**Background**

We inspect substations for grid operators and sell them the equipment for it. Today a technician walks each yard, reads dials and looks for hot joints. We need a wheeled inspection robot that patrols a fixed outdoor route alone, and we will resell about 100 a year.

**Goals**

- Carry a 30x zoom camera and a thermal camera, 0.5 kg together, with both lenses at least 1 m above the ground.
- Aim them from 25° below level to 80° above. Keep a target in view however often the robot circles it. Return to an aim within 0.3°.
- Drive at 1 m/s and run five hours on a charge.
- Climb 10 % ramps, cross 10 mm edges and turn round in a 1.5 m aisle.
- Let one person exchange the battery or the computers in 15 minutes, with the robot on its wheels.

**Constraints**

- At most 900 mm long, 700 mm wide and 1400 mm high, at any camera angle.
- Aim for 70 kg; 90 kg is the limit of our van's lift.
- Stop from full speed within 0.5 m, also downhill. Stop at a touch on the front. Stay put on a ramp without power. Emergency stop to ISO 13850.
- Rain and dust to IP54, air from -10 to 40 °C.
- Our charging huts are frost-free and supply 48 V batteries. Their two contacts stand 157 mm above the floor, 51 mm to each side of the centre line.
- Cost to make: 14,000 euros, sensors included. Tooling for the whole product: 20,000 euros.
- The maker is a medium-sized equipment builder with machining, sheet-metal, welding and assembly shops. It buys castings, forgings, plastic and rubber mouldings, composites, printed parts, extrusions, springs, gears, electronics and coatings outside.

The designer's answer:

## What the yard asks of the wheels

I size everything at the 90 kg limit: 883 N, or 221 N a wheel if shared equally.

- **Ramp, 10 %:** 88 N of slope and 26 N of rolling drag (3 %).
- **Edge, 10 mm:** a 254 mm wheel needs a push of 0.42 times its load. A 150 mm wheel needs 0.58. Wet concrete may give neither.
- **Shock:** twice the standing load, 442 N, plus half the standing load sideways.

## Turning round in a narrow aisle

| Layout | At the limits | Result |
|---|---|---|
| Four driven wheels, skid steering | Scrubbing at friction 0.7 takes 17 N m a wheel; four motors | Too much torque and cost |
| Two driven, two castors | A 250 mm castor with 40 mm trail sweeps 330 mm; two take 660 of 700 mm | Only 40 mm left between them |
| Two driven in front, two omni wheels behind | The rear rolls sideways; two motors | Chosen |

The robot turns about its front axle, inside a radius of 650 mm.

Gear motors in the chassis would need shafts through moving arms and take the battery's room. I use gearless hub motors, with the stator on a fixed hollow axle and the bell as the rim. A spring-applied brake reaches into the stator's bore.

## Keeping four wheels down

A rigid frame would lift a wheel on a 10 mm edge. Four swing arms, each with a coil-over shock absorber, share that height at about 2.5 mm a wheel.

The spring has 5 mm wire, 31 mm mean diameter and five active coils: 81,500 × 5⁴ / (8 × 31³ × 5) = 43 N/mm. At the wheel this is 43 × (108/163)² = 19 N/mm, so 2.5 mm changes a wheel's load by only 47 N.

The pivot stud takes each wheel's overhang. The front tyre's centre lies 84 mm outside its shoulder: 442 × 0.084 + 110 × 0.19 = 58 N m. The sideways force also has a lever of 150 mm along the robot, or 17 N m at right angles to this, which makes 60 N m together. On an 18 mm journal that is 105 MPa, about half the yield of 303 stainless. The shoulder's corner is drawn sharp; it needs a radius and a fatigue sum before release.

## Cameras at eye height

A lifting mast buys nothing, since one fixed height satisfies both the 1 m and the 1400 mm limits. Four slotted aluminium posts carry the head, with the tilt axis at 1153 mm.

Each head axis has a NEMA 17 stepper, an Oldham coupling and a single-start worm on a 50-tooth wheel. A harmonic drive has less play but costs more than the 0.3° asks for. The mesh has 0.05 mm of play at 25 mm radius, or 0.12°; the worm's 0.02 mm end float adds 0.05°. The lead angle is 4.1°, so the worm holds without a brake while friction exceeds 0.07.

| Axis | Needs | Has |
|---|---|---|
| Drive wheel | Ramp: 114 N × 0.127 / 2 = 7.2 N m; pulling the rear over an edge: 12 N m | 10 rated, 30 peak |
| Pan | Wind of 20 m/s on one upturned pod: 3.2 N × 0.113 = 0.36 N m, plus seals | 3 rated; 0.28 × 50 × 0.4, about 5.5 peak |
| Tilt | 2.3 kg, 20 mm off balance: 0.45 N m, plus seals | The same |
| Wiper | 1 N on the blade at 36 mm: 0.04 N m | 0.05 rated |

Pan runs on two 6805 bearings and tilt on two 6803. A slip ring in the hollow pan spindle allows endless turning.

## Stopping

The brakes give 2 × 16 / 0.127 = 252 N. Downhill at 90 kg that leaves 1.8 m/s². In the 50 ms before the brakes bite the robot runs 0.06 m and gains 0.05 m/s; from 1.16 m/s it then needs 0.37 m. The tyres need friction of 0.57 if the front carries half the load. Wet concrete may not give that either, so the computer slows the robot to 0.5 m/s before each descent, which it knows from the fixed route, and holds it there until the inertial unit reads level ground; patrols take longer. Friction of 0.3 gives 0.3 × 441 = 132 N. Downhill that leaves 0.49 m/s², and the robot stops in 0.03 + 0.55² / (2 × 0.49) = 0.34 m. On the level it leaves 1.47 m/s², and from 1.1 m/s the robot needs 0.06 + 1.1² / (2 × 1.47) = 0.47 m. Before release braking tests on a wet ramp must confirm the 0.5 m/s or lower it.

The bumper's switch strip gives 10 mm, so lidar and sonars must first slow the robot to 0.08 m/s. On the level, at a friction of 0.3, it then uses 2 mm to switch, 4 mm of delay and 2.2 mm of braking. On a 10 % descent it gains speed until the brakes bite and would need about 24 mm, so there it must creep at 0.02 m/s, which takes 2 + 2.2 + 4.9 = 9.1 mm.

Lidar and sonars act only through the computer, and anyone they miss would be hit at up to 1.1 m/s, far too fast for the strip's 10 mm. There the stop at a touch is missed. Before release the nose must get a safety-rated laser scanner, proven in rain, that drops the stop relays itself when someone comes within the stopping distance for the robot's speed; the bumper must move forward to stay ahead of it. The scanner's place, its safe speed signal, its power, weight and price are still to be worked out. The model printed below still lacks the scanner, and its bumper is still in the old place.

The stop button has two channels. It and the strip drop force-guided relays, which cut the contactor, the drives' torque and the supply of the brakes and the head motors.

## Battery and computers through one door

The chassis is a folded trough with welded frames. Two drawers slide out at the tail: battery and drivers below, computers above. Loose leads would need slack for the whole travel, so each drawer carries one or two floating blind-mate plugs that meet fixed sockets as it slides home. The fixed harness lies in a duct under the deck and in wall clamps, clear of the drawers. To take a drawer out, only the door's leads are unplugged by hand.

Motor cables pass glands, hang in a loop for the arms' movement and enter the hollow axles. The head's supply and data pass the slip ring, and its cameras' cables run through the tilt shaft.

The pack is 48 V, 25 Ah: 1200 Wh. Computer, AI module, router and lidar take 59 W, the head at most 72 W, and light bars, fan, contactor and brakes 26 W: 157 W, or 174 W with converter losses. Driving adds 26 N × 1.1 m/s / 0.65 = 44 W. That gives 5.5 hours, with the laser scanner, the signal lamps, the USB devices and the drivers' standby power not counted. Five hours allow 240 W, which leaves 22 W for all of these. Age and cold aren't counted either: a 9 % loss of capacity takes all 22 W, so the pack must be resized for them.

## What 100 a year and 20,000 euros of tools allow

An injection mould for a 740 mm body shell would use up the tooling money by itself. Vacuum forming needs one raised tool. For the same reason the head is milled, not die-cast.

| Pieces | Material | Process, and what it asks |
|---|---|---|
| Tray, frames, deck, drawers, door, column covers | Aluminium 5052 | Laser-cut and bent; constant thickness, open flanges |
| Body shell | ABS | Vacuum-formed from 6 mm to 3.3 mm; sloping walls, rounded creases |
| Skirts, fascia, wheel covers | ABS | Milled from sheet, mainly from one face |
| Arms, head housing, column cap | Aluminium 6061 | Milled; bores that must align are cut in one set-up |
| Motor bells and lids, omni hub halves | Aluminium 6061 | Turned, then milled and drilled |
| Axles, studs, spindle, tilt shaft | Stainless 303 | Turned |
| Worms; worm wheels | Steel C45; phosphor bronze | Thread chased; teeth hobbed |
| Pods; column posts | Aluminium 6063 | Extruded and sawn |
| Omni rollers | Natural rubber on brass | Compression-moulded |
| Hub caps, bezels, camera funnels, lidar hood | ASA | Printed, no tool |

Bought parts include motor and brake sets, shock absorbers without their springs, bearings, tyres, steppers, battery, sensors and electronics.

## Assembly and service

1. Weld and coat the tray; fit glands and the lower drawer's sockets.
2. Build the wheels on their arms; fit the corners, the shelf's socket and the harness.
3. Fit front apron, bumper, nose, deck, skirts and column.
4. Lower the shell over the column; then fit upper cover, cap, head and lidar.
5. Fit the lower column covers, drawers, door and tail panel.

For service, four tail screws, ten door screws and two screws a drawer free either drawer.

## Check against the brief

| Target | Verdict |
|---|---|
| Lenses above 1 m | Met: 1118 mm at 30° down |
| Aim -25° to 80°, endless circling | Met: -30° to 90°, slip ring |
| Return within 0.3° | To be tested; 0.17° calculated |
| 1 m/s | Met on the level: 500°/s on 127 mm gives 1.1 m/s. Missed downhill, where the limit is 0.5 m/s; I ask the buyer if that will do |
| Five hours | To be tested with the laser scanner; 5.5 calculated without it, on a new pack |
| 10 % ramp | Torque met: 7.2 of 10 N m. Wet grip not shown: 114 of 132 N at a friction of 0.3, before the slope unloads the front; the axle loads must be worked out |
| 10 mm edge | Torque met: 12 of 30 N m. Missed from a standstill at a friction of 0.3, since it takes 0.42: the tyres need more grip or the edges wedges; wet grip to be tested |
| 1.5 m aisle | Met: 1.3 m circle |
| 15-minute exchange | To be tested |
| 900 × 700 × 1400 mm | Met as drawn: 778 × 598 × 1203, and about 1245 high with the pods tilted. The laser scanner and the bumper ahead of it may add 122 mm of length |
| 70 kg aim, 90 kg limit | Aim missed, limit to be checked by weighing: about 80 kg estimated without the laser scanner. The 10 kg too many is most of a battery's weight, so I ask the buyer: will 80 kg and the scanner do? |
| Stop in 0.5 m | To be tested; at a friction of 0.3, 0.47 m calculated on the level and 0.34 m downhill from 0.5 m/s |
| Stop at a touch | Missed for anyone whom lidar and sonars overlook. Otherwise to be tested; at a friction of 0.3, 8.2 of 10 mm used on the level, and downhill only from 0.02 m/s |
| Hold on a ramp | Met by the brakes: 11 N m needed, 32 available. Wet grip, 88 of 132 N, awaits the axle loads |
| ISO 13850 | Missed as drawn: the button needs a yellow background, not a black one. Performance level c to be worked out, the rest to be tested |
| IP54, -10 to 40 °C | Missed as drawn: the tray's two open 4.5 mm drains let in dust and need valved plugs. Heat in chassis and head to be worked out, the rest to be tested |
| Dock contacts, 48 V | Met as drawn: 157 mm up, 51 mm to each side; 48 V battery |
| 14,000 euros; 20,000 of tools | Not costed, so quotes are needed before release, and the laser scanner may take a large share; served by the formed shell, milled head, printed pieces and two motors |

Weak spots:

- At full bump the rear wheel clears the skirt's arch by only about 1 mm. It may rub, so the arch's 141 mm radius must grow.
- The one-piece shell comes off only after lidar, head, column covers and stop button. Skirt screws and antenna nuts lie under it.
- The plates that carry the worms sit on two dowels in round holes, so some will need fitting. One hole in each must become a slot, as in the pan base.

design.py (build123d, millimetres) builds the pieces and their assembly, and ends with product, the parts list, where each made piece names the folder of its shop programs. Its other words: bodies: what moves as one, the first standing still; joins: how the copies of a body hold; joints: a tree, each at 0 in the pose drawn; stops: copies that meet at the end of a range; loops: pins that close a linkage; couples: gears, screws, belts and cables; rolls: how it runs on the floor; springs: their two ends; cables: drawn only; order: each copy with the way it comes from, and how far; show: about six seconds of the product at work; along: threaded on before the wire is fixed; bends: pressed aside as the other moves; yearly: how many are made in a year; spec: the ratings, loads, sizes and flows of such a product; drives: what moves each axis; tools: tool points with their payload; tolerances: datums, sizes and fits that matter, by piece. Part 1 of 6:

FILE: design.py
"""Wheeled substation inspection robot: two hub motors, two omni wheels, a column and a pan-tilt head.

The origin is on the floor under the front axle. +x runs to the tail, and the robot's left side is -y.
Chassis and cover pieces have that origin; wheel, arm and head pieces have theirs on their own axis.
"""
from functools import cache
from math import atan, atan2, cos, degrees, hypot, pi, radians, sin, sqrt, tan

from build123d import *


ADD, CUT, KEEP = Mode.ADD, Mode.SUBTRACT, Mode.INTERSECT
SIDES = (-1, 1)


def polar(r, angle):
    return r * cos(radians(angle)), r * sin(radians(angle))


def ring_of(r, count, start=0):
    return [polar(r, start + 360 * k / count) for k in range(count)]


def grid(us, vs):
    return [(u, v) for u in us for v in vs]


def both(v, middle=0):
    return middle - v, middle + v


# ---------------------------------------------------------------- axes
WHEELBASE = 441
TYRE_R, OMNI_R = 127, 129
PAN_X, HEAD_Z = 402, 1052

# ---------------------------------------------------------------- threads (ISO 261, ISO 273)
PITCH = {3: 0.5, 4: 0.7, 5: 0.8, 6: 1, 8: 1.25}
TAP_DRILL = {3: 2.5, 4: 3.3, 5: 4.2, 6: 5, 8: 6.8}
CLEAR = {3: 3.4, 4: 4.5, 5: 5.5, 6: 6.6, 8: 9}
CLINCH = {4: (5.4, 7.9, 2), 5: (6.4, 8.7, 2), 6: (8.7, 11, 4)}  # self-clinching nuts: hole, body and height
QUARTER, FIVE_EIGHTHS = 6.35, 15.875  # 1/4-20 UNC, the lidar's mount, and 5/8-11 UNC, the satellite antenna's
LEAD_IN = 0.5  # the chamfer at a bore's mouth
DOWEL, DOWEL_SEAT = (4, 10), 3.98  # ISO 2338: diameter and length, and the reamed hole that holds it
FOAM_T, FOAM_GAP = 1.5, 1  # closed-cell gaskets, and the stop rings in their holes that leave them squeezed by a third

# ---------------------------------------------------------------- chassis
TRAY_X, TRAY_Y, TRAY_LIP, TRAY_T, TRAY_BEND = (-126, 566), 150, 182, 4, 5
BELLY_Z, DECK_Z, DECK_T, DECK_Y = 145, 403, 3, 245
FLOOR_Z, RIM_Z, WALL_Y = BELLY_Z + TRAY_T, DECK_Z - DECK_T, TRAY_Y - TRAY_T
FRAMES_X, FRAME_T, FRAME_WAY, DRAINS = (105, 355, 520), 3, (116, (156, 375)), grid((-112, 556), (0,))
# The rear apron is the service door. Two drawers slide out through it: the lower one with battery and drives, the shelf with the computers.
DOOR_FRAME_X, DOOR_Y, DOOR_Z, DOORWAY = TRAY_X[1] + TRAY_T, 168, (106, 364), (144, (150, 347))
DOOR_SCREWS = grid(both(160), (116, 175, 235)) + grid(both(55), (116, 355))
DRAWER_Z, SHELF_Z, DRAWER_T, DRAWER_X, DRAWER_Y = 164, 275, 3, (-100, FRAMES_X[-1] + FRAME_T), 121.5
RAIL_Y, RAIL_WALL, RAIL_SLOT = (115, 125), 3, 3.5
DECK_SCREWS = grid((-100, 60, 220, 535), both(170))
FOOT_BOLTS, FOOT_T = grid(both(60, PAN_X), both(170)), 6
LUGS, LUG_H = grid((-50, 245, 500), both(213)), 20
BATTERY_X, BATTERY_Y, BATTERY_H, BATTERY_SCREWS = (-100, 300), 113, 100, grid((-70, 100, 270), both(90))
GLAND_AT, STAND_OFF_AT, MOTOR_CABLE, MOTOR_CABLE_Y = (497, 245), (331, 245), 9, 205
# No lead leaves a drawer. Each drawer plugs into the fixed harness as it slides home: the lower one at both posts of the last frame, the shelf at the first frame.
POWER_DOCK, POWER_DOCK_SIZE, POWER_NOSE, POWER_DOCK_PITCH = (129, 226), (22, 70), (14, 44), 60  # y and z; width and height of case and nose; between its screws
SHELF_DOCK, SHELF_DOCK_SIZE, SHELF_NOSE, SHELF_DOCK_GAP = (112, 94), (40, 66), (30, 44), 9  # x and y of the mating face; the socket's height over the shelf
POWER_DOCK_L, SHELF_DOCK_L, DOCK_DEPTH = (50, 36), (64, 40), 12  # lengths of socket and plug, and how far they mate
POWER_DOCK_SCREWS = grid(both(POWER_DOCK[0]), both(POWER_DOCK_PITCH / 2, POWER_DOCK[1]))
SHELF_SOCKET_SCREWS, SHELF_PLUG_SCREWS = grid((131,), (305, 333)), grid(both(12, SHELF_DOCK[0] + SHELF_DOCK_L[1] / 2), both(12, SHELF_DOCK[1]))
RINGS_X, RING_FOOT = (205, 260), 10  # the shelf's leads run to its plug through two rings
CABLE_RING_SCREWS = grid(RINGS_X, both(12, SHELF_DOCK[1]))
# The fixed harness lies in a duct under the deck and in clamps on the walls, outside all that the drawers sweep.
DUCT_X, DUCT_SIZE, DUCT_Z, DUCT_WALL = (102, 366), (80, 30), 366, 2
RISER_CLAMP, FRONT_CLAMP, CLAMP_SIZE = (492, 320), (-20, 317), (50, 19)  # x and z on the walls; the opening
# bought units: length, width, height, what they stand on, and x, y and turn of each copy
UNITS = {"Motor driver": (130, 80, 35, DRAWER_Z, [(381, -72, 0), (381, 72, 0)]),
         "Contactor": (44, 44, 60, DRAWER_Z, [(355, 0, 0)]),
         "Charge diode": (44, 32, 20, DRAWER_Z, [(490, -45, 90)]),
         "Fuse block": (90, 44, 28, DRAWER_Z, [(490, 50, 90)]),
         "Computer": (170, 110, 50, SHELF_Z, [(-43, -15, -90)]),
         "AI module": (100, 90, 40, SHELF_Z, [(145, -45, 90)]),
         "Inertial unit": (40, 40, 20, SHELF_Z, [(173, 52, 90)]),
         "Router": (140, 70, 28, SHELF_Z, [(229, -30, -90)]),
         "RTK receiver": (80, 60, 25, SHELF_Z, [(324, 83, 180)]),
         "Converter 24 V": (100, 48, 30, SHELF_Z, [(440, 86, 0)]),
         "Converter 12 V": (100, 48, 30, SHELF_Z, [(440, -86, 0)])}
# Every cable has a keyed socket of its own, in rows along the unit. The power units have them on top, the others on their +y side.
TOP_SOCKETS = {"Motor driver": ("motor", "supply", "safety", "bus in", "bus out"),
               "Contactor": ("left", "coil", "right", "in"),
               "Charge diode": ("minus", "plus", "out"),
               "Fuse block": ("isolator", "25 A fuse", "7.5 A fuse", "converters", "drives"),
               "Converter 24 V": ("out", "on", "in"),
               "Converter 12 V": ("computer", "AI module", "router", "in")}
SIDE_SOCKETS = {"Computer": ("inertial", "receiver", "speaker", "safety", "bus", "network", "supply",
                             "right sonar", "right cliff", "right camera", "middle sonar", "rear camera", "left camera", "left cliff", "left sonar"),
                "AI module": ("supply", "network"),
                "Inertial unit": ("USB",),
                "Router": ("right antenna", "head", "lidar", "computer", "AI module", "supply", "left antenna"),
                "RTK receiver": ("antenna", "USB")}
UNIT_EAR, UNIT_FOOT, SOCKET_PITCH, SOCKET_OUT = 12, 3, 20, 6
BOARD_SIZE, BOARD_AT, BOARD_T, BOARD_LIFT = (160, 100), (440, 0), 1.6, 15
BOARD_HOLES = grid(both(BOARD_SIZE[0] / 2 - 5), both(BOARD_SIZE[1] / 2 - 5))
# the safety board's keyed headers: x, y and number of pins
HEADERS = {"supply": (-60, 42, 2), "head": (-42, 42, 3), "stop": (-24, 42, 4), "release": (-7, 42, 2), "rescue": (8, 42, 2), "contactor": (28, 42, 4), "right drive": (54, 42, 7),
           "computer": (-60, -42, 4), "bumper": (-44, -42, 2), "nose light": (-31, -42, 2), "left lamp": (-16, -42, 3), "right lamp": (0, -42, 3),
           "left drive": (54, -42, 7), "tail light": (72, -22, 2), "fan": (72, -31, 2)}
# Sealed cable entries, split so that plugs pass: place, panel hole, and x, y and diameter of each cable in it
COLUMN_ENTRY = (PAN_X, 0), 60, {"head supply": (4, 0, 5), "head data": (-4, 0, 5), "stop": (21, 0, 4), "speaker": (-21, 0, 3), "left lamp": (0, -21, 4), "right lamp": (0, 21, 4),
                                "left camera": (0, -12, 3), "right camera": (0, 12, 3), "rear camera": (12, 0, 3), "release": (19, 11, 3), "rescue": (10, 20, 3),
                                "battery": (-19, -11, 8), "fuses": (19, -11, 8)}
DECK_ENTRY = (75, 0), 30, {"lidar": (-4, -5, 5), "satellite": (-4, 6, 3), "power": (6, 0, 4)}
ANTENNA_WAYS = grid((500,), both(130))
FAN_Z, FAN_SIZE, FAN_T, FILTER_T, GUARD_T = 299, 92, 25, 8, 1.6
FAN_SCREWS = grid(both(41.25), both(41.25, FAN_Z))
OUTLETS, OUTLET_SIZE = grid(both(50), (336,)), 80

# ---------------------------------------------------------------- body shell
SHELL_T = 3.3  # drawn from 6 mm sheet
SHELL_PLAN = [(190, -154, 597, 261), (402, -147, 591, 255.8), (520, -96, 523, 252.8)]  # z, nose, tail, half width
SHELL_CORNER, SHELL_CORNER_R, CREASE_R = (38, 56), 24, 10
# x, height and half width of the deck, height and half width of the foot of its hump, height of the shoulder
SHELL_ROOF = [(-170, 497, 138, 449, 190, 443), (-20, 502, 136, 465, 182, 454), (140, 502, 135, 474, 176, 459),
              (300, 496, 135, 474, 174, 457), (460, 481, 135, 464, 174, 446), (620, 458, 135, 443, 174, 427)]
# creases on the flanks: x, z, and how far the panel below stands proud
FENDER = [(-20, 347, -0.4), (40, 336, 0.8), (100, 316, 1.8), (160, 283, 2.5), (205, 248, 3), (236, 213, 3), (244, 203, 3)]
HAUNCH = [(150, 383, -0.4), (250, 386, 0.6), (350, 386, 1.5), (450, 384, 1.8), (510, 381, 1.2), (545, 379, -0.4)]
NOSE_TOP, TAIL_TOP, FLAP_Z, SILL_Z, FLAP_X, ARCH_R = 395, 366, 292, 200, (-84, 518), 165
PLINTH_Z, PLINTH_R, PLINTH_TAIL = 511, 60, (64, 39)
ANTENNA, ANTENNA_Z, ANTENNA_TOP = (505, 205), 459, 730
POWER_X, POWER_Z = 117, 504

# ---------------------------------------------------------------- skirts, nose, tail and bumper
SKIRT_X, SKIRT_T, SKIRT_WEB, SKIRT_TOP, SKIRT_Z, SKIRT_ARCH = (-108, 546), 12, 5, 390, 268, 141
SKIRT_SCREWS = grid((-50, 130, 310, 490), (378,))
SKIRT_POST = (WHEELBASE / 2, 218)
SKIRT_WINDOW = [(18, 245), (55, 245), (150, 315), (270, 315), (270, 362), (18, 362)]  # behind the shell: from the post along x, and z
STRIP_AT, STRIP_SIZE = (WHEELBASE / 2, 163), (148, 30, 10)
STRIP_SCREWS = grid(both(50, STRIP_AT[0]), (STRIP_AT[1],))
PANEL_T, APRON_Z, APRON_Y, APRON_WING = 2, (82, 292), 172, (30, 48)
APRON_SCREWS = grid(both(135), (278,))
NOSE_X, NOSE_Y, TAIL_X, TAIL_Y, WING = -142, 203, 580, 201, (32, 47)
TAIL_SCREWS = grid(both(160), (290, 355))
DOOR_LINES, LINE_W, LINE_DEEP = [(150, 238)], 0.6, 0.3  # engraved seam lines: half length and height; their width and depth
FASCIA_T, FASCIA_Y, FASCIA_Z, FASCIA_TABS = 8, 198, (268, 375), both(125)
NOSE_SCREWS = grid(both(100), (300, 355))
SONARS = grid((-170, 0, 170), (317,))
NOSE_LIGHT_Z, NOSE_PAD_Z, TAIL_LIGHT_Z, CHARGE_Z = 385, 347, 132, 157
CHARGE_STUDS, CHARGE_SCREWS, CONTACT = grid(both(51), (CHARGE_Z,)), grid(both(100), (CHARGE_Z,)), (80, 10)
BUMPER_Z, BUMPER_X, BUMPER_BAR, BUMPER_Y, BUMPER_WING, BUMPER_SWEEP, BUMPER_BEND = 241, -161, (16, 20), 200, 98, 32, 80
BUMPER_BOLTS = grid(both(110), (BUMPER_Z,))
NOSE_WAY, SONAR_WAY, TAIL_LIGHT_WAY = (-40, NOSE_LIGHT_Z - 1), (-113, SONARS[0][1]), (-75, TAIL_LIGHT_Z)  # cable holes
RIBBON_T, RIBBON_CLIP = 0.6, (TAIL_LIGHT_WAY[0], 175)  # the tail light's flat lead and its clip inside the door
FRONT_WAYS = [NOSE_WAY, SONARS[1], (0, BUMPER_Z)]
CLIFFS = grid(both(38), (208,))

# ---------------------------------------------------------------- suspension
ARM_Y, ARM_T, ARM_BOSS, ARM_RUN, ARM_RISE = 210, 18, 36, 150, 63
ARM_L = hypot(ARM_RUN, ARM_RISE)
FLANGE_D, FLANGE_T, FLANGE_BOLTS, SPIGOT_D = 56, 7, ring_of(21, 4, 45), 22
PIVOT_D, BUSH_D, BUSH_LIP = 18, 22, 2
BUMP, DROOP = 3.5, 2.5  # degrees of the arm: 9 mm up, which is all that the arches leave, and 6.5 down at the wheel
SHOCK_ON_ARM, SHOCK_L, SHOCK_EYE, SHOCK_PIN = 55, 100, 15, 12
# 43 N/mm, or 19 at the wheel: 214 N as drawn, and twice the standing load at full bump, before the buffer is counted
SPRING_SEAT, SPRING_D, SPRING_WIRE, SPRING_COILS, SPRING_FREE = 22, 36, 5, 5, 61
SPRING_L = SHOCK_L - 2 * SPRING_SEAT
CORNERS = [(x, side, z) for x, z in ((0, TYRE_R), (WHEELBASE, OMNI_R)) for side in SIDES]

# ---------------------------------------------------------------- drive wheel; heights run outward from the arm
TYRE_W, RIM_R, LIP_R, RIM_W = (18, 74), 100, 106, (24, 64)
LID_W, LID_DISH, BELL_BORE, STACK_W, WEB_W = (20, 28), (8, 12), 180, (33, 55), (63, 68)
LID_BEARING_W, BELL_BEARING_W, CARRIER_W, AXLE_BORE = 16, 52, (42, 50), 12
LID_SEAT, BELL_SEAT = 47 - 0.025, 42 - 0.02  # N7: the outer rings turn under the load, and stay tight in aluminium up to 60 C
AXLE_FIT = 0.01  # g6: the inner rings stand still and slide on the axle, so that nothing is pressed through the balls; both bearings have C3 clearance
STATOR_D, STATOR_BORE, SLOTS, MAGNETS = 164, 126, 27, 30
BRAKE_D, BRAKE_BORE, BRAKE_W, DISC_D, DISC_W, DISC_HEX = 124, 64, (14, CARRIER_W[0]), 102, (17, 23), 56
LID_SCREWS, BRAKE_SCREWS, SENSOR_SCREWS = ring_of(95, 6), ring_of(57, 4, 45), [polar(48, a) for a in (160, 200)]
RING_PILOT, RING_SCREWS = 88, ring_of(94, 5, 36)
COVER_T, WINDOWS, COVER_SCREWS, COVER_SEAM = 6, 5, ring_of(45, 5, 36), ring_of(59, 5, 36)
WINDOW = [(50, 16, 8), (58, 29, 7), (97, 20, 7)]  # half of a window's rim: radius, half width, corner

# ---------------------------------------------------------------- omni wheel
OMNI_W, HALF_T, ROLLERS, SPOKE_R, HUB_CAP_R = 52, 16, 12, 123, 73
SPOKE_T = 24
LARGE = (62, 30, 5, 10, 5)  # diameter, length, pin, sleeve, ribs
SMALL = (24, 18, 4, 7, 3)
ROLLER_PLAY = 0.3
HUB_BOLTS, HUB_CAP_SCREWS, HUB_WINDOW = ring_of(54, 6), ring_of(36, 6, 30), 18

# ---------------------------------------------------------------- column
COLUMN, COLUMN_R, COLUMN_TOP, COVER_STEP, SKIN_T = (99, 108), 30, 1043, 6, 1.5  # half depth and half width of the upper cover
POST, POST_TOP, POSTS, CAP_CHAMFER = 20, 1038, grid(both(59), both(61)), 5
FOOT_Z = DECK_Z + FOOT_T
PANEL_FOOT, WAIST_Z, WAIST_X, WAIST_SLANT, OPENING_Y = 413, (691, 742), -2, 60, 50
COVER_HEM, COVER_LIFT = (490, 468), 12  # the lower covers end just under the shell's roof, and come off when lifted by so much
BEAD, BEAD_OUT = 6, 3.8
GRILLE_T, GRILLE_TOP = 3, (697, 746)
GRILLE_SCREWS_Z, COVER_SCREWS_AT = (440, 660), grid(both(60), (515, 660))  # the covers' screws lie above the shell and are painted like them
LAMP_Z, LAMP_SIZE, LAMP_LENS, LAMP_DEPTH = 587, (48, 132), (34, 118), 26
LENS_SUNK, LENS_T, LENS_RIB, LAMP_CAP = 12, 3, 6, 14
LAMP_BOARD, LAMP_HOLES = (38, 124), grid((0,), both(57))
FUNNEL_Z, FUNNEL, FUNNEL_DEPTH, FUNNEL_BACK = 980, (68, 60), 28, 31
STOP_Z, VENT_Z, SPEAKER_Z = 680, 560, 610
VENT_LINES = [(OPENING_Y - BEAD, z) for z in both(55, VENT_Z)]
SPEAKER_SCREWS = grid(both(56), (SPEAKER_Z,))
# On the right cover: the battery's isolator, the brakes' release button and their outside 24 V socket
ISOLATOR_AT, RELEASE_AT, RESCUE_AT, ISOLATOR_BODY, FITTING_OUT = (-42, 530), (42, 530), (42, 575), (36, 34), 2

# ---------------------------------------------------------------- lidar and satellite antenna
LIDAR_X, LIDAR_D, LIDAR_Z, LIDAR_WINDOW, LIDAR_TOP, PLATE_T = -33, 103, 516, (543, 614), 634, 4
LIDAR_POSTS, LIDAR_WAYS = [(-70, 0), (47, -28), (47, 28)], [(27, 0), (24, 24)]
LIDAR_WAY_D = 16  # lets an M12 or TNC plug through
BRACKET_X, BRACKET_Y, BRACKET_TOP, BRACKET_T = 54, 21, 698, 3
BRACKET_SCREWS = grid((42,), both(8))
HOOD_R, HOOD_TOP, HOOD_SCREW_Z = 79, 658, 645
GNSS_R, GNSS_TOP, GNSS_SOCKET = 75, 758, 38

# ---------------------------------------------------------------- head; heights run up from the column's cap
BASE, BASE_H, BASE_SCREWS = (45, 64), 33, grid(both(36), both(54))
BASE_DOWELS = [(36, 40), (-36, -40)]
# The first dowel places the pan base in a reamed hole; the second only clocks it, in a slot that points at the first
BASE_SLOT, BASE_DOWEL_DEPTH = (6, DOWEL[0] + 0.06), DOWEL[1] / 2 + 1
BASE_SLOT_TURN = degrees(atan2(BASE_DOWELS[0][1] - BASE_DOWELS[1][1], BASE_DOWELS[0][0] - BASE_DOWELS[1][0]))
HOUSING_X, HOUSING_Y, HOUSING_Z, HOUSING_WALL, HOUSING_LEAN, HOUSING_CORNER = (-57, 117), 64, (39, 122), 4, 17, (24, 19)
HEAD_FLOOR, HEAD_TOP, NECK_D, GASKET_SHEET, GASKET_T = 44, 149, 47, 1, 0.8
PAN_BEARINGS, PAN_BOSS, RETAINER_T, SHAFT_D, SHAFT_BORE = (41, 51), 58, 2, 17, 10
SPINDLE_SCREWS, RETAINER_SCREWS, SLIP_SCREWS = ring_of(21, 4, 45), ring_of(24, 3, 30), ring_of(12, 2)
MODULE, TEETH, WORM_D, WORM_LEAD, WORM_GAP, GEAR_FACE, GEAR_HUB = 1, 50, 14, 3.15, 32.1, 8, 7
HELIX = degrees(atan(WORM_LEAD / pi / WORM_D))
WORM_Z = PAN_BOSS + GEAR_HUB + GEAR_FACE / 2
TILT_UP = WORM_Z + WORM_GAP
WORMS_Y, CHEEK_X, CHEEK_T, NEMA_17 = (-WORM_GAP, 38), 29, 9, 31
# An Oldham coupling lies between each worm and its motor, behind a bearing that stands forward in a boss of the cheek
WORM_BEARING_X, COUPLING_D, COUPLING_HUB, COUPLING_DISC, COUPLING_BORE, COUPLING_GAP = 18, 12.7, 5.5, 5, (5, 4.5), 0.5
COUPLING_X = WORM_BEARING_X + 5 + COUPLING_GAP
COUPLING_END = COUPLING_X + 2 * COUPLING_HUB + COUPLING_DISC
MOTOR_FACE = COUPLING_END + COUPLING_GAP + 2
CHEEK_SCREWS, CHEEK_DOWELS = (grid(both(CHEEK_X + CHEEK_T / 2), ys) for ys in ((-32, 38), (-8, 14)))
CONTROLLER_SCREWS = grid((-12, 18), (66, 86))
CAP_SCREWS, TILT_BEARING_Y = ring_of(20, 3, 30), 55
LID_BOLTS = {30: grid((-50,), both(57)), 16: grid((92,), both(56))}  # by length; they are sunk and painted like the lid
POD_X, POD_Y, POD_HALF, POD_Z, POD_R, POD_WALL, POD_END = (-58, 72), 113, 40, (-43, 46), 8, 3, 5
POD_TUBE = (POD_X[0] + GASKET_T, POD_X[1] - GASKET_T)
POD_PORTS = grid(both(POD_HALF - 6), (POD_Z[0] + 6, POD_Z[1] - 6))
POD_HUB, POD_HUB_SEAT, POD_HUB_SCREWS = (40, 10), 8.5, ring_of(14.5, 3)
LENS_Z, LENS_D, CAMERA_FOOT, CAMERA_SCREWS = -4, 44, -34, grid((-20, 30), both(12))
POD_LAMPS, WIPER_AT, WIPER_SWEEP = grid(both(18), (31,)), (-30, -25), 90
SHADE_X, SHADE_HALF, SHADE_Z, SHADE_T, SHADE_R = (-74, 76), 43, (19, 48), 1.5, 12


# ---------------------------------------------------------------- sketch and feature helpers
def at_x(x):
    """Sketch plane (y, z), facing +x."""
    return Plane.YZ.offset(x)


def at_y(y):
    """Sketch plane (x, z), facing -y."""
    return Plane.XZ.offset(-y)


def at_z(z):
    return Plane.XY.offset(z)


def mirrored(half):
    """A whole outline from its half at positive second coordinates."""
    return [*half, *[(p[0], -p[1], *p[2:]) for p in reversed(half) if p[1]]]


def outline(corners, plane=Plane.XY):
    """A sketch through corners (u, v), each rounded by its third number if it has one."""
    points, legs = [Vector(c[0], c[1]) for c in corners], []
    if sum(a.cross(b).Z for a, b in zip(points, points[1:] + points[:1])) < 0:
        points, corners = points[::-1], corners[::-1]
    for k, here in enumerate(points):
        radius = corners[k][2] if len(corners[k]) > 2 else 0
        back, on = (points[k - 1] - here).normalized(), (points[(k + 1) % len(points)] - here).normalized()
        half = radians(back.get_angle(on)) / 2
        reach = radius / tan(half)
        legs.append((here + back * reach, radius and here + (back + on).normalized() * (radius / sin(half) - radius), here + on * reach))
    with BuildSketch(plane) as sketch:
        with BuildLine():
            for (start, middle, end), following in zip(legs, legs[1:] + legs[:1]):
                if middle:
                    ThreePointArc(start, middle, end)
                if (following[0] - end).length > 1e-6:
                    Line(end, following[0])
        make_face()
    return sketch.sketch


def oblong(us, vs, radius=0, plane=Plane.XY):
    (u0, u1), (v0, v1) = us, vs
    return outline([(u0, v0, radius), (u1, v0, radius), (u1, v1, radius), (u0, v1, radius)], plane)


def discs(points, d, plane=Plane.XY):
    with BuildSketch(plane) as sketch:
        with Locations(*points):
            Circle(d / 2)
    return sketch.sketch


def along(axis, sketch, span, mode=ADD):
    """Extrudes a sketch (a function of its plane) from one end of span to the other along x, y or z."""
    plane = {"x": at_x, "y": at_y, "z": at_z}[axis](min(span))
    extrude(sketch(plane), abs(span[1] - span[0]), dir=[float(axis == a) for a in "xyz"], mode=mode)


def prism(axis, corners, span, mode=ADD):
    along(axis, lambda plane: outline(corners, plane), span, mode)


def slab(axis, us, vs, span, radius=0, mode=ADD):
    along(axis, lambda plane: oblong(us, vs, radius, plane), span, mode)


def rods(axis, points, d, span, mode=ADD):
    along(axis, lambda plane: discs(points, d, plane), span, mode)


def holes(axis, points, d, span):
    rods(axis, points, d, span, CUT)


def turned(profile, mode=ADD, plane=Plane.XY):
    """Revolves corners (radius, height) about the plane's normal."""
    revolve(outline(profile, Plane(plane.origin, x_dir=plane.x_dir, z_dir=-plane.y_dir)), Axis(plane.origin, plane.z_dir), mode=mode)


def point(axis, uv, level):
    return {"x": (level, *uv), "y": (uv[0], level, uv[1]), "z": (*uv, level)}[axis]


def facing(axis, uv, level, way):
    return Plane(point(axis, uv, level), z_dir=[way * (axis == a) for a in "xyz"])


def countersinks(axis, points, size, level, way):
    """Seats for ISO 10642 heads in the face at level, which looks along way."""
    for uv in points:
        turned([(0, 0), (1.12 * size + 0.1, 0), (0, -1.12 * size - 0.1)], CUT, facing(axis, uv, level, way))


def tapped(axis, points, size, level, way, depth):
    """Blind threads in the face at level, which looks along way; the drill goes three pitches further."""
    holes(axis, points, size, (level, level - way * depth))
    holes(axis, points, TAP_DRILL[size], (level, level - way * (depth + 3 * PITCH[size])))


def lead_ins(axis, points, d, level, way, size=LEAD_IN):
    """Chamfers the mouths of bores in the face at level, which looks along way."""
    for uv in points:
        turned([(0, 0), (d / 2 + size, 0), (d / 2 - size, -2 * size), (0, -2 * size)], CUT, facing(axis, uv, level, way))


def seam(corners, width, span):
    """A groove of that width round a closed line of corners in plan."""
    def sketch(plane):
        with BuildSketch(plane) as made:
            add(offset(outline(corners), width / 2, mode=Mode.PRIVATE))
            add(offset(outline(corners), -width / 2, mode=Mode.PRIVATE), mode=CUT)
        return made.sketch
    along("z", sketch, span, CUT)


def slots(axis, points, length, width, span, turn=0):
    def sketch(plane):
        with BuildSketch(plane) as made:
            with Locations(*points):
                SlotOverall(length, width, rotation=turn)
        return made.sketch
    along(axis, sketch, span, CUT)


def hexagon(flats, span, mode=ADD):
    prism("z", ring_of(flats / sqrt(3), 6), span, mode)


def spun(corners, angle):
    """Corners turned about the origin."""
    c, s = polar(1, angle)
    return [(p[0] * c - p[1] * s, p[0] * s + p[1] * c, *p[2:]) for p in corners]


def ring_profile(bore, outside, low, high, edge=0.3):
    """The section of a ring with all four edges broken."""
    a, b = bore / 2, outside / 2
    return [(a + edge, low), (b - edge, low), (b, low + edge), (b, high - edge), (b - edge, high), (a + edge, high), (a, high - edge), (a, low + edge)]


def strip(line, t, radius):
    """The section of a sheet of thickness t that lies left of a line of corners, bent with that inside radius."""
    points, near, far = [Vector(p[0], p[1]) for p in line], [], []
    ways = [(b - a).normalized() for a, b in zip(points, points[1:])]
    for k, here in enumerate(points):
        before, after = ways[max(k - 1, 0)], ways[min(k, len(ways) - 1)]
        left = Vector(-before.Y - after.Y, before.X + after.X).normalized()
        there = here + left * (t / left.dot(Vector(-after.Y, after.X)))
        turn, r = before.cross(after).Z, line[k][2] if len(line[k]) > 2 else radius
        near.append((here.X, here.Y, (r + t * (turn > 0)) * (abs(turn) > 1e-9)))
        far.append((there.X, there.Y, (r + t * (turn < 0)) * (abs(turn) > 1e-9)))
    return near + far[::-1]


# ---------------------------------------------------------------- standard parts
KEYS = {3: 2.5, 4: 3, 5: 4, 6: 5, 8: 6}
BEARINGS = {6004: (20, 42, 12), 6005: (25, 47, 12), 6800: (10, 19, 5), 6803: (17, 26, 5), 6805: (25, 37, 7)}


def shank(d, length):
    return [(0, -length), (0.39 * d, -length), (d / 2, 0.11 * d - length)]


@cache
def cap_screw(d, length):
    head = {3: 5.5, 4: 7, 5: 8.5, 6: 10, 8: 13}[d] / 2
    with BuildPart() as part:
        turned([*shank(d, length), (d / 2, 0), (head, 0), (head, 0.9 * d), (0.9 * head, d), (0, d)])
        hexagon(KEYS[d], (0.45 * d, d), CUT)
    return part.part


@cache
def button_screw(d, length):
    head, high = {3: 5.7, 4: 7.6, 5: 9.5, 6: 10.5, QUARTER: 11, 8: 14}[d] / 2, 0.55 * d
    with BuildPart() as part:
        turned([*shank(d, length), (d / 2, 0), (head, 0), (head, 0.15 * high), (0.8 * head, 0.6 * high), (0.42 * head, high), (0, high)])
        hexagon(0.62 * d, (0.4 * high, high), CUT)
    return part.part


@cache
def sunk_screw(d, length):
    with BuildPart() as part:
        turned([*shank(d, length), (d / 2, -0.62 * d), (1.12 * d, 0), (0, 0)])
        hexagon(0.62 * d, (-0.44 * d, 0), CUT)
    return part.part


@cache
def set_screw(d, length):
    with BuildPart() as part:
        turned([*shank(d, length), (d / 2, 0), (0, 0)])
        hexagon(d / 2, (-0.4 * length, 0), CUT)
    return part.part


@cache
def nut(d, flats, high):
    with BuildPart() as part:
        hexagon(flats, (0, high))
        holes("z", [(0, 0)], d, (0, high))
    return part.part


@cache
def lock_nut(d, flats, high, top):
    with BuildPart() as part:
        add(nut(d, flats, high))
        turned([(d / 2, high), (0.47 * flats, high), (0.4 * flats, top), (d / 2, top)])
    return part.part


@cache
def clinch_nut(d):
    hole, body, high = CLINCH[d]
    with BuildPart() as part:
        turned([(d / 2, -0.9), (hole / 2, -0.9), (hole / 2, 0), (body / 2, 0), (body / 2, high), (d / 2, high)])
    return part.part


@cache
def sleeve(bore, outside, length, low=0):
    """A washer, spacer or insert."""
    with BuildPart() as part:
        turned([(bore / 2, low), (outside / 2, low), (outside / 2, low + length), (bore / 2, low + length)])
    return part.part


@cache
def dowel(d, length):
    with BuildPart() as part:
        turned([(0, 0), (0.4 * d, 0), (d / 2, 0.1 * d), (d / 2, length - 0.1 * d), (0.4 * d, length), (0, length)])
    return part.part


@cache
def bearing(number, ring):
    """One ring of a sealed ball bearing, without balls and seals"""
    bore, outside, width = BEARINGS[number]
    race = round(bore + 0.32 * (outside - bore), 1)
    with BuildPart() as part:
        turned(ring_profile(bore, race, 0, width) if ring == "inner" else ring_profile(race + 0.5, outside, 0, width))
    return part.part


@cache
def lip_seal(bore, outside, width):
    """DIN 3760 A: its rubber jacket is 0.2 over the bore that takes it."""
    a, b = bore / 2, outside / 2 + 0.1
    with BuildPart() as part:
        turned([(a + 0.8, 0), (b, 0), (b, width), (b - 1, width), (b - 1, 1.2), (a + 1.6, 1.2), (a + 1.2, width - 0.5), (a - 0.1, width - 0.5), (a - 0.1, width - 1.3)])
    return part.part


@cache
def o_ring(bore, cord):
    with BuildPart() as part:
        Torus((bore + cord) / 2, cord / 2)
    return part.part


@cache
def shaft_key(width, high, length):
    """DIN 6885 A: it lies along z, with its underside at x = 0."""
    with BuildPart() as part:
        with BuildSketch(at_x(0)):
            SlotOverall(length, width, rotation=90)
        extrude(amount=high)
    return part.part


@cache
def make_grommet(hole, panel, bore, high=1):
    """A rubber bush with its flange on z = 0."""
    r = hole / 2 + 0.1
    with BuildPart() as part:
        turned([(bore / 2, -panel), (r - 0.5, -panel), (r, 0.5 - panel), (r, 0), (r + 1.4, 0), (r + 1.4, high), (bore / 2, high)])
    return part.part


@cache
def make_gland():
    with BuildPart() as part:
        turned([(0, -8), (8, -8), (8, 0), (7.6, 0), (7.6, 5.5), (10.6, 5.5), (10.6, 19), (7.6, 25), (0, 25)])
        hexagon(19, (0, 3.5))
        holes("z", [(0, 0)], MOTOR_CABLE, (-8, 25))
    return part.part


def cable_entry(entry, panel):
    """A rubber plug that grips each cable in a hole of its own. It stands 10 above the panel, clear of running water."""
    _, hole, ways = entry
    with BuildPart() as part:
        add(make_grommet(hole, panel, 0, 10))
        for x, y, d in ways.values():
            holes("z", [(x, y)], d, (-panel, 10))
    return part.part


# ---------------------------------------------------------------- body shell
def flank_y(z):
    """Half width of the shell's flank."""
    (z0, *_, y0), (z1, *_, y1) = SHELL_PLAN[:2]
    return y0 + (y1 - y0) * (z - z0) / (z1 - z0)


def shell_plan(row, inset):
    z, nose, tail, half = row
    (dx, dy), r = SHELL_CORNER, SHELL_CORNER_R
    with BuildSketch(at_z(z - inset / 4)) as sketch:
        add(outline(mirrored([(nose, half - dy, r), (nose + dx, half, r), (tail - dx, half, r), (tail, half - dy, r)])))
        if inset:
            offset(amount=-inset)
    return sketch.sketch


def shell_roof(row, inset):
    x, deck, deck_y, foot, foot_y, shoulder = row
    eave_y = 295
    eave = foot + (shoulder - foot) * (eave_y - foot_y) / (SHELL_PLAN[1][3] - foot_y)
    half = [(deck_y, deck, 28), (foot_y, foot, 28), (eave_y, eave), (eave_y, 100)]
    with BuildSketch(at_x(x)) as sketch:
        add(outline(half + [(-p[0], *p[1:]) for p in reversed(half)]))
        if inset:
            offset(amount=-inset)
    return sketch.sketch


def keyhole(grow, plane):
    """Plan of the lidar's plinth: a circle with a square tail."""
    with BuildSketch(plane) as sketch:
        with Locations((LIDAR_X, 0)):
            Circle(PLINTH_R + grow)
        add(oblong((LIDAR_X, PLINTH_TAIL[0] + grow), both(PLINTH_TAIL[1] + grow), 9 + grow))
        fillet([v for v in sketch.vertices() if 0 < v.X - LIDAR_X < PLINTH_R and abs(abs(v.Y) - PLINTH_TAIL[1] - grow) < 0.01 and v.X > LIDAR_X + 20], 24 - grow)
    return sketch.sketch


def plinth(inset):
    """The lidar's plinth, with sloping walls and a rounded edge."""
    slope, high = 38, 16
    shrink = inset * tan(radians(45 - slope / 2))
    with BuildPart() as part:
        loft([keyhole(high * tan(radians(slope)) - shrink, at_z(PLINTH_Z - inset - high)), keyhole(-shrink, at_z(PLINTH_Z - inset))], ruled=True)
        fillet(part.edges().group_by(Axis.Z)[-1], 8 - inset)
    return part.part


def flare(line, side, inset):
    """A panel that stands proud of the flank below a crease. line: (x, z, how proud) along the crease."""
    sections = []
    for k, (x, z, proud) in enumerate(line):
        foot, sunk, before, after = SHELL_PLAN[0][0], 0.6, line[max(k - 1, 0)], line[min(k + 1, len(line) - 1)]
        level = cos(atan2(after[1] - before[1], after[0] - before[0]))
        step = 7 / level
        drop = inset * tan(atan((proud + sunk) / 9) / 2) / level
        corners = [(flank_y(foot) - 9, foot), (flank_y(foot) + proud, foot), (flank_y(z - step) + proud, z - step), (flank_y(z + 2) - sunk, z + 2), (flank_y(z) - 9, z + 2)]
        sections.append(outline([(side * (y - inset), h - drop) for y, h in corners], at_x(x)))
    return sections


@cache
def shell_form(inset):
    """The solid within the shell's outer face, or within a face inset from it."""
    with BuildPart() as part:
        loft([shell_plan(row, inset) for row in SHELL_PLAN], ruled=True)
        loft([shell_roof(row, inset) for row in SHELL_ROOF], mode=KEEP)
        roof = [f for f in part.faces() if f.normal_at().Z > 0.6]
        rim = [e for f in roof for e in f.edges() if sum(e.is_same(other) for g in roof for other in g.edges()) == 1]
        fillet(rim, CREASE_R - inset)
        for side in SIDES:
            loft(flare(FENDER, side, inset))
            loft(flare(HAUNCH, side, inset))
        add(plinth(inset))
        for place, r in (((ANTENNA[0], -ANTENNA[1], ANTENNA_Z), 20), ((*ANTENNA, ANTENNA_Z), 20), ((POWER_X, 0, POWER_Z), 23)):
            turned([(0, -22), (r + 22 - inset * 1.41, -22), (r - inset * 0.41, -inset, 7 - inset), (0, -inset)], plane=Plane(place))
    return part.part


def shell_hem(plane, grow=0):
    """All that lies under the shell's lower edge, seen from the side."""
    (front, rear), far = FLAP_X, 700
    with BuildSketch(plane) as sketch:
        add(outline([(-far, 0), (-far, NOSE_TOP + grow), (front + grow, NOSE_TOP + grow, 22 + grow), (front + grow, FLAP_Z + grow, 26 - grow), (0, FLAP_Z + grow), (0, SILL_Z + grow),
                     (WHEELBASE, SILL_Z + grow), (WHEELBASE, FLAP_Z + grow), (rear - grow, FLAP_Z + grow, 26 - grow), (rear - grow, TAIL_TOP + grow, 22 + grow), (far, TAIL_TOP + grow), (far, 0)]))
        with Locations((0, TYRE_R), (WHEELBASE, TYRE_R)):
            Circle(ARCH_R + grow)
        fillet([v for v in sketch.vertices() if abs(v.Y - SILL_Z - grow) < 0.01], 14 - grow)
    return sketch.sketch


def column_plan(grow, plane, x=0):
    return oblong(both(COLUMN[0] + grow, x), both(COLUMN[1] + grow), COLUMN_R + grow, plane)


SHELL_HOLES = [([*LIDAR_POSTS, (LIDAR_X, 0)], 14), (LIDAR_WAYS, LIDAR_WAY_D + 4), ([(POWER_X, 0)], 19.5), (grid(ANTENNA[:1], both(ANTENNA[1])), 12.5)]


@cache
def make_body_shell():
    with BuildPart() as part:
        add(shell_form(0))
        add(shell_form(SHELL_T), mode=CUT)
        along("y", shell_hem, both(300), CUT)
        along("z", lambda plane: column_plan(COVER_STEP + 2, plane, PAN_X), (440, 520), CUT)
        for points, d in SHELL_HOLES:
            holes("z", points, d, (440, 520))
    return part.part


@cache
def make_shell_lug():
    """Bonded inside the shell's flank."""
    reach = [flank_y(DECK_Z + z) - SHELL_T - 0.2 - abs(LUGS[0][1]) for z in (0, LUG_H)]
    with BuildPart() as part:
        prism("x", [(-8, 0), (reach[0], 0), (reach[1], LUG_H), (8, LUG_H), (-8, 12)], both(22))
        holes("z", [(0, 0)], 6, (0, 11))
    return part.part


# ---------------------------------------------------------------- chassis
def arm_frame(corner):
    """Origin on the axle in the arm's outer face, x toward the pivot, z outward."""
    x, side, z = corner
    return Plane((x, side * ARM_Y, z), x_dir=(ARM_RUN if x == 0 else -ARM_RUN, 0, ARM_RISE), z_dir=(0, side, 0))


def on_arm(corner, u, v=0):
    """x and z of a point of the arm."""
    place = arm_frame(corner).from_local_coords((u, v, 0))
    return place.X, place.Z


def shock_top(corner):
    x, z = on_arm(corner, SHOCK_ON_ARM)
    return x, z + SHOCK_L


def unit_holes(name):
    length, width = UNITS[name][:2]
    return grid(both(length / 2 + UNIT_EAR / 2), both(width / 2 - 8))


def unit_screws(level):
    return sorted((x + u, y + v) for name, unit in UNITS.items() if unit[3] == level for x, y, turn in unit[4] for u, v in spun(unit_holes(name), turn))


def unit_sockets(name):
    """Each socket's mouth in the unit's own frame, with +z along its plug, and its row."""
    (length, width, high), names = UNITS[name][:3], {**TOP_SOCKETS, **SIDE_SOCKETS}[name]
    across = length // SOCKET_PITCH
    rows, found = [names[k:k + across] for k in range(0, len(names), across)], {}
    for j, row in enumerate(rows):
        for k, label in enumerate(row):
            x, y = SOCKET_PITCH * (k - (len(row) - 1) / 2), SOCKET_PITCH * (j - (len(rows) - 1) / 2)
            on_top, on_side = Plane((x, y, high + SOCKET_OUT)), Plane((x, width / 2 + SOCKET_OUT, 12 + 18 * j), x_dir=(1, 0, 0), z_dir=(0, 1, 0))
            found[label] = on_top if name in TOP_SOCKETS else on_side, len(rows) - 1 - j
    return found


def drawer_screws(level):
    """y and z of the two screws that lock a drawer to the last frame."""
    return grid(both(131), (level + 15,))


def rail_span(level):
    return level - DRAWER_T - RAIL_WALL, level - DRAWER_T + RAIL_SLOT + RAIL_WALL


BOARD_SCREWS = [(BOARD_AT[0] + u, BOARD_AT[1] + v) for u, v in BOARD_HOLES]
LEVELS, RAIL_X = (DRAWER_Z, SHELF_Z), (TRAY_X[0] + TRAY_T, DRAWER_X[1])
DRAWER_SCREWS = [at for level in LEVELS for at in drawer_screws(level)]


@cache
def make_tray():
    lip = RIM_Z - TRAY_T
    with BuildPart() as part:
        prism("x", strip([(-TRAY_LIP, lip), (-TRAY_Y, lip), (-TRAY_Y, BELLY_Z), (TRAY_Y, BELLY_Z), (TRAY_Y, lip), (TRAY_LIP, lip)], TRAY_T, TRAY_BEND), TRAY_X)
        walls, left = both(TRAY_Y), CORNERS[::2]
        holes("y", [on_arm(c, ARM_L) for c in left], SPIGOT_D + 0.3, walls)
        holes("y", [on_arm(c, ARM_L + u, v) for c in left for u, v in FLANGE_BOLTS], CLEAR[6], walls)
        holes("y", [shock_top(c) for c in left], CLEAR[8], walls)
        holes("y", [SKIRT_POST, STAND_OFF_AT], CLEAR[5], walls)
        holes("y", [GLAND_AT], 16.2, walls)  # for M16 glands
        holes("y", [SONAR_WAY], 7, walls)
        holes("z", DECK_SCREWS + FOOT_BOLTS, CLINCH[6][0], (lip, RIM_Z))
        holes("z", DRAINS, 4.5, (BELLY_Z, FLOOR_Z))
    return part.part


def bulkhead(t):
    slab("x", both(WALL_Y), (FLOOR_Z, BULKHEAD_TOP + 20), (0, t), TRAY_BEND)
    slab("x", both(WALL_Y), (BULKHEAD_TOP, BULKHEAD_TOP + 20), (0, t), mode=CUT)


BULKHEAD_TOP = RIM_Z - 1  # deck and column foot are bedded in sealant, which isn't drawn


@cache
def make_front_bulkhead():
    """The cooling air leaves by its slots, behind the nose panel."""
    with BuildPart() as part:
        bulkhead(TRAY_T)
        for points, d in ((APRON_SCREWS, 4), (BUMPER_BOLTS, CLEAR[6]), (NOSE_SCREWS, CLEAR[4]), (CLIFFS, 12.5), (FRONT_WAYS, 7)):
            holes("x", points, d, (0, TRAY_T))
        slots("x", [(y, z + 10 * k) for y, z in OUTLETS for k in range(-3, 4)], OUTLET_SIZE - 12, 5.5, (0, TRAY_T))
    return part.part


def dock_windows(span):
    """The noses of the lower drawer's plugs pass here."""
    for y in both(POWER_DOCK[0]):
        slab("x", both(POWER_NOSE[0] / 2 + 1, y), both(POWER_NOSE[1] / 2 + 1, POWER_DOCK[1]), span, 3, CUT)


@cache
def make_middle_bulkhead():
    """A frame that the drawers pass through, notched for their rails, for the duct and for water on the floor."""
    (half, (sill, top)), span, duct_y, lintel = FRAME_WAY, (0, FRAME_T), WALL_Y - DUCT_SIZE[0] - 0.5, DOORWAY[1][1] + 2
    with BuildPart() as part:
        bulkhead(FRAME_T)
        prism("x", [(-half, sill), (half, sill), (half, lintel, 4), (duct_y - 8, lintel, 6), (duct_y - 26, top, 6), (-half, top, 12)], span, CUT)
        slab("x", (duct_y, WALL_Y), (DUCT_Z, BULKHEAD_TOP), span, mode=CUT)
        for level in LEVELS:
            slab("x", both(RAIL_Y[1]), rail_span(level), span, mode=CUT)
        slab("x", both(10), (FLOOR_Z, FLOOR_Z + 2), span, mode=CUT)
        dock_windows(span)
        for points, d in ((DRAWER_SCREWS, CLINCH[5][0]), (SHELF_SOCKET_SCREWS, CLINCH[4][0]), (POWER_DOCK_SCREWS, CLEAR[3])):
            holes("x", points, d, span)
        countersinks("x", POWER_DOCK_SCREWS, 3, FRAME_T, 1)
    return part.part


def rail_section(plane):
    """A channel, open toward -y."""
    wide, high = RAIL_Y[1] - RAIL_Y[0], RAIL_SLOT + 2 * RAIL_WALL
    with BuildSketch(plane) as sketch:
        add(oblong(both(wide / 2), both(high / 2)))
        add(oblong((-wide / 2, wide / 2 - RAIL_WALL), both(RAIL_SLOT / 2)), mode=CUT)
    return sketch.sketch


@cache
def make_drawer_rail():
    with BuildPart() as part:
        along("x", rail_section, both((RAIL_X[1] - RAIL_X[0]) / 2))
    return part.part


def door_land(top, span, hole):
    """The face round the doorway that the door seals on, with holes for the screws."""
    slab("x", both(DOOR_Y), (DOOR_Z[0], top), span, 5)
    slab("x", both(DOORWAY[0]), DOORWAY[1], span, 6, CUT)
    holes("x", DOOR_SCREWS + TAIL_SCREWS, hole, span)


@cache
def make_rear_bulkhead():
    """The door's frame, welded on the tray's end."""
    with BuildPart() as part:
        door_land(BULKHEAD_TOP, (0, TRAY_T), CLINCH[4][0])
    return part.part


@cache
def make_door_gasket():
    """A notch that opens inward leads the tail light's flat lead up into the doorway."""
    y, z = TAIL_LIGHT_WAY
    with BuildPart() as part:
        door_land(DOOR_Z[1], (0, FOAM_T), 9.2)
        slab("x", both(4, y), (z - 4, DOORWAY[1][0] + 4), (0, FOAM_T), 3, CUT)
    return part.part


@cache
def make_deck():
    (front, rear), ends, hem = (TRAY_X[0], DOOR_FRAME_X), (SKIRT_X[0] + 13, SKIRT_X[1] - 11), SKIRT_SCREWS[0][1] - 12
    with BuildPart() as part:
        prism("x", strip([(DECK_Y, hem), (DECK_Y, DECK_Z), (-DECK_Y, DECK_Z), (-DECK_Y, hem)], DECK_T, 4), (front, rear))
        prism("z", mirrored([(front, TRAY_LIP), (ends[0], DECK_Y - 14), (ends[0], DECK_Y + 1), (ends[1], DECK_Y + 1), (ends[1], DECK_Y - 14), (rear, TRAY_LIP)]), (hem, DECK_Z), KEEP)
        for points, d in ((DECK_SCREWS + FOOT_BOLTS, CLEAR[6]), (LUGS + LIDAR_POSTS, CLEAR[5]), ([DECK_ENTRY[0]], DECK_ENTRY[1]), (ANTENNA_WAYS, 14)):
            holes("z", points, d, (RIM_Z, DECK_Z))
        slab("z", both(66, PAN_X), both(125), (RIM_Z, DECK_Z), 10, CUT)  # closed by the column's foot
        for xs in ((-20, 90), (110, 215), (275, 362), (382, 470)):
            for side in SIDES:
                slab("z", xs, both(19, side * 205), (RIM_Z, DECK_Z), 10, CUT)  # outside the tray: water under the shell runs off here
        holes("y", SKIRT_SCREWS, CLINCH[4][0], both(DECK_Y))
    return part.part

def drawer(level, windows):
    """A plate whose edges run in the rails, with a hand hold, and two ears that are screwed to the last frame."""
    (front, rear), plate, neck, (_, (y, z)) = DRAWER_X, (level - DRAWER_T, level), RAIL_Y[0] - 1, drawer_screws(level)
    prism("z", mirrored([(front, DRAWER_Y - 5), (front + 12, DRAWER_Y), (rear - 7, DRAWER_Y), (rear - 7, neck)]), plate)
    slab("z", (rear - 7, rear + 12), both(neck - 32), plate, 3)
    slab("z", (rear - 12, rear - 4), both(neck - 32), plate)
    for side in SIDES:
        prism("y", strip([(rear - 7, plate[0]), (rear + DRAWER_T, plate[0]), (rear + DRAWER_T, z + 8)], DRAWER_T, DRAWER_T), (side * (neck - 26), side * neck))
        slab("x", sorted((side * (neck - 10), side * (y + 7))), both(8, z), (rear, rear + DRAWER_T))
    holes("x", drawer_screws(level), CLEAR[5], (rear, rear + DRAWER_T))
    slots("z", [(rear - 1, 0)], 76, 14, plate, 90)
    for xs, ys in windows:
        slab("z", xs, ys, plate, 10, CUT)


@cache
def make_battery_drawer():
    """Its ears rise to carry the two plugs."""
    plate, ears, (y, z) = (DRAWER_Z - DRAWER_T, DRAWER_Z), (DRAWER_X[1], DRAWER_X[1] + DRAWER_T), POWER_DOCK
    with BuildPart() as part:
        drawer(DRAWER_Z, [(xs, both(96)) for xs in ((-52, 82), (118, 252))])
        for side in SIDES:
            slab("x", sorted((side * (RAIL_Y[0] - 5), side * (DOORWAY[0] - 2))), (DRAWER_Z + 7, z + POWER_DOCK_SIZE[1] / 2 + 2), ears, 3)
        holes("x", drawer_screws(DRAWER_Z), CLEAR[5], ears)
        holes("x", POWER_DOCK_SCREWS, 3, ears)
        dock_windows(ears)
        holes("z", BATTERY_SCREWS, CLEAR[6], plate)
        holes("z", unit_screws(DRAWER_Z), 3, plate)
    return part.part


@cache
def make_shelf():
    """Its windows let the cooling air down to the battery and the drivers."""
    plate = (SHELF_Z - DRAWER_T, SHELF_Z)
    with BuildPart() as part:
        drawer(SHELF_Z, [((-88, 2), (-91, 61)), ((20, 100), both(96)), ((110, 180), (-88, 0)), ((110, 146), (26, 64)), ((216, 249), (62, 100)), ((204, 254), (-92, 32)), ((274, 350), (-96, 40)), ((380, 500), both(36))])
        holes("z", unit_screws(SHELF_Z), CLINCH[4][0], plate)
        holes("z", BOARD_SCREWS, 3, plate)
        holes("z", SHELF_PLUG_SCREWS + CABLE_RING_SCREWS, CLEAR[4], plate)
    return part.part


BATTERY_SOCKETS, BATTERY_PLUG = {"power": -45, "bus": 12, "switch": 98}, (BATTERY_X[1] + 10, BATTERY_H - 17)  # y of the terminal block and each keyed socket; x and z of their faces
TERMINALS = grid(both(8, BATTERY_SOCKETS["power"]), (BATTERY_PLUG[1],))
HOLDER_L, HOLDER_GRIP, HOLDER_OUTLETS = 22, 12, {"main": (-56, BATTERY_H - 31), "charge": (-34, BATTERY_H - 31)}


@cache
def make_battery():
    with BuildPart() as part:
        slab("y", BATTERY_X, (0, BATTERY_H), both(BATTERY_Y), 5)
        for name, y in BATTERY_SOCKETS.items():
            slab("x", both(16 if name == "power" else 7, y), both(8, BATTERY_PLUG[1]), (BATTERY_X[1], BATTERY_PLUG[0]), 2)
        holes("z", BATTERY_SCREWS, 6, (0, 10))
        holes("x", TERMINALS, 5, (BATTERY_X[1], BATTERY_PLUG[0]))
    return part.part


@cache
def make_terminal_fuse():
    """Bolted on the battery's two terminals, so that no lead leaves them unfused: 40 A to the isolator, 15 A from the charge diode."""
    face, z = BATTERY_PLUG
    with BuildPart() as part:
        slab("x", both(21, BATTERY_SOCKETS["power"]), (z - 22, z + 11), (face, face + HOLDER_L), 3)
        holes("x", TERMINALS, CLEAR[5], (face, face + HOLDER_L))
        holes("x", TERMINALS, 9.5, (face + HOLDER_GRIP, face + HOLDER_L))
    return part.part


def dock_nose(size, z, length):
    """A plug's contact body. Its tapered tip draws the floating plug into line."""
    wide, high = size[0] / 2, size[1] / 2
    slab("x", both(wide), both(high, z), (3 - length, 0), 3)
    loft([oblong(both(wide - less), both(high - less, z), 3 - less, at_x(x)) for x, less in ((3 - length, 0), (-length, 1.5))])


def dock_mouth(size, z):
    slab("x", both(size[0] / 2 + 0.1), both(size[1] / 2 + 0.1, z), (-DOCK_DEPTH, 0), 3, CUT)


POWER_DOCK_HOLES = grid((0,), both(POWER_DOCK_PITCH / 2))
POWER_FLANGE, POWER_HOOD = 3.5, POWER_NOSE[1] + 4


@cache
def make_power_socket():
    """x = 0 lies on the frame. The motor's cable enters from the gland beside it, the other leads from above."""
    wide, high = (v / 2 for v in POWER_DOCK_SIZE)
    with BuildPart() as part:
        slab("x", both(wide), both(high), (-POWER_DOCK_L[0], 0), 2)
        dock_mouth(POWER_NOSE, 0)
        holes("x", POWER_DOCK_HOLES, 3, (-9, 0))
    return part.part
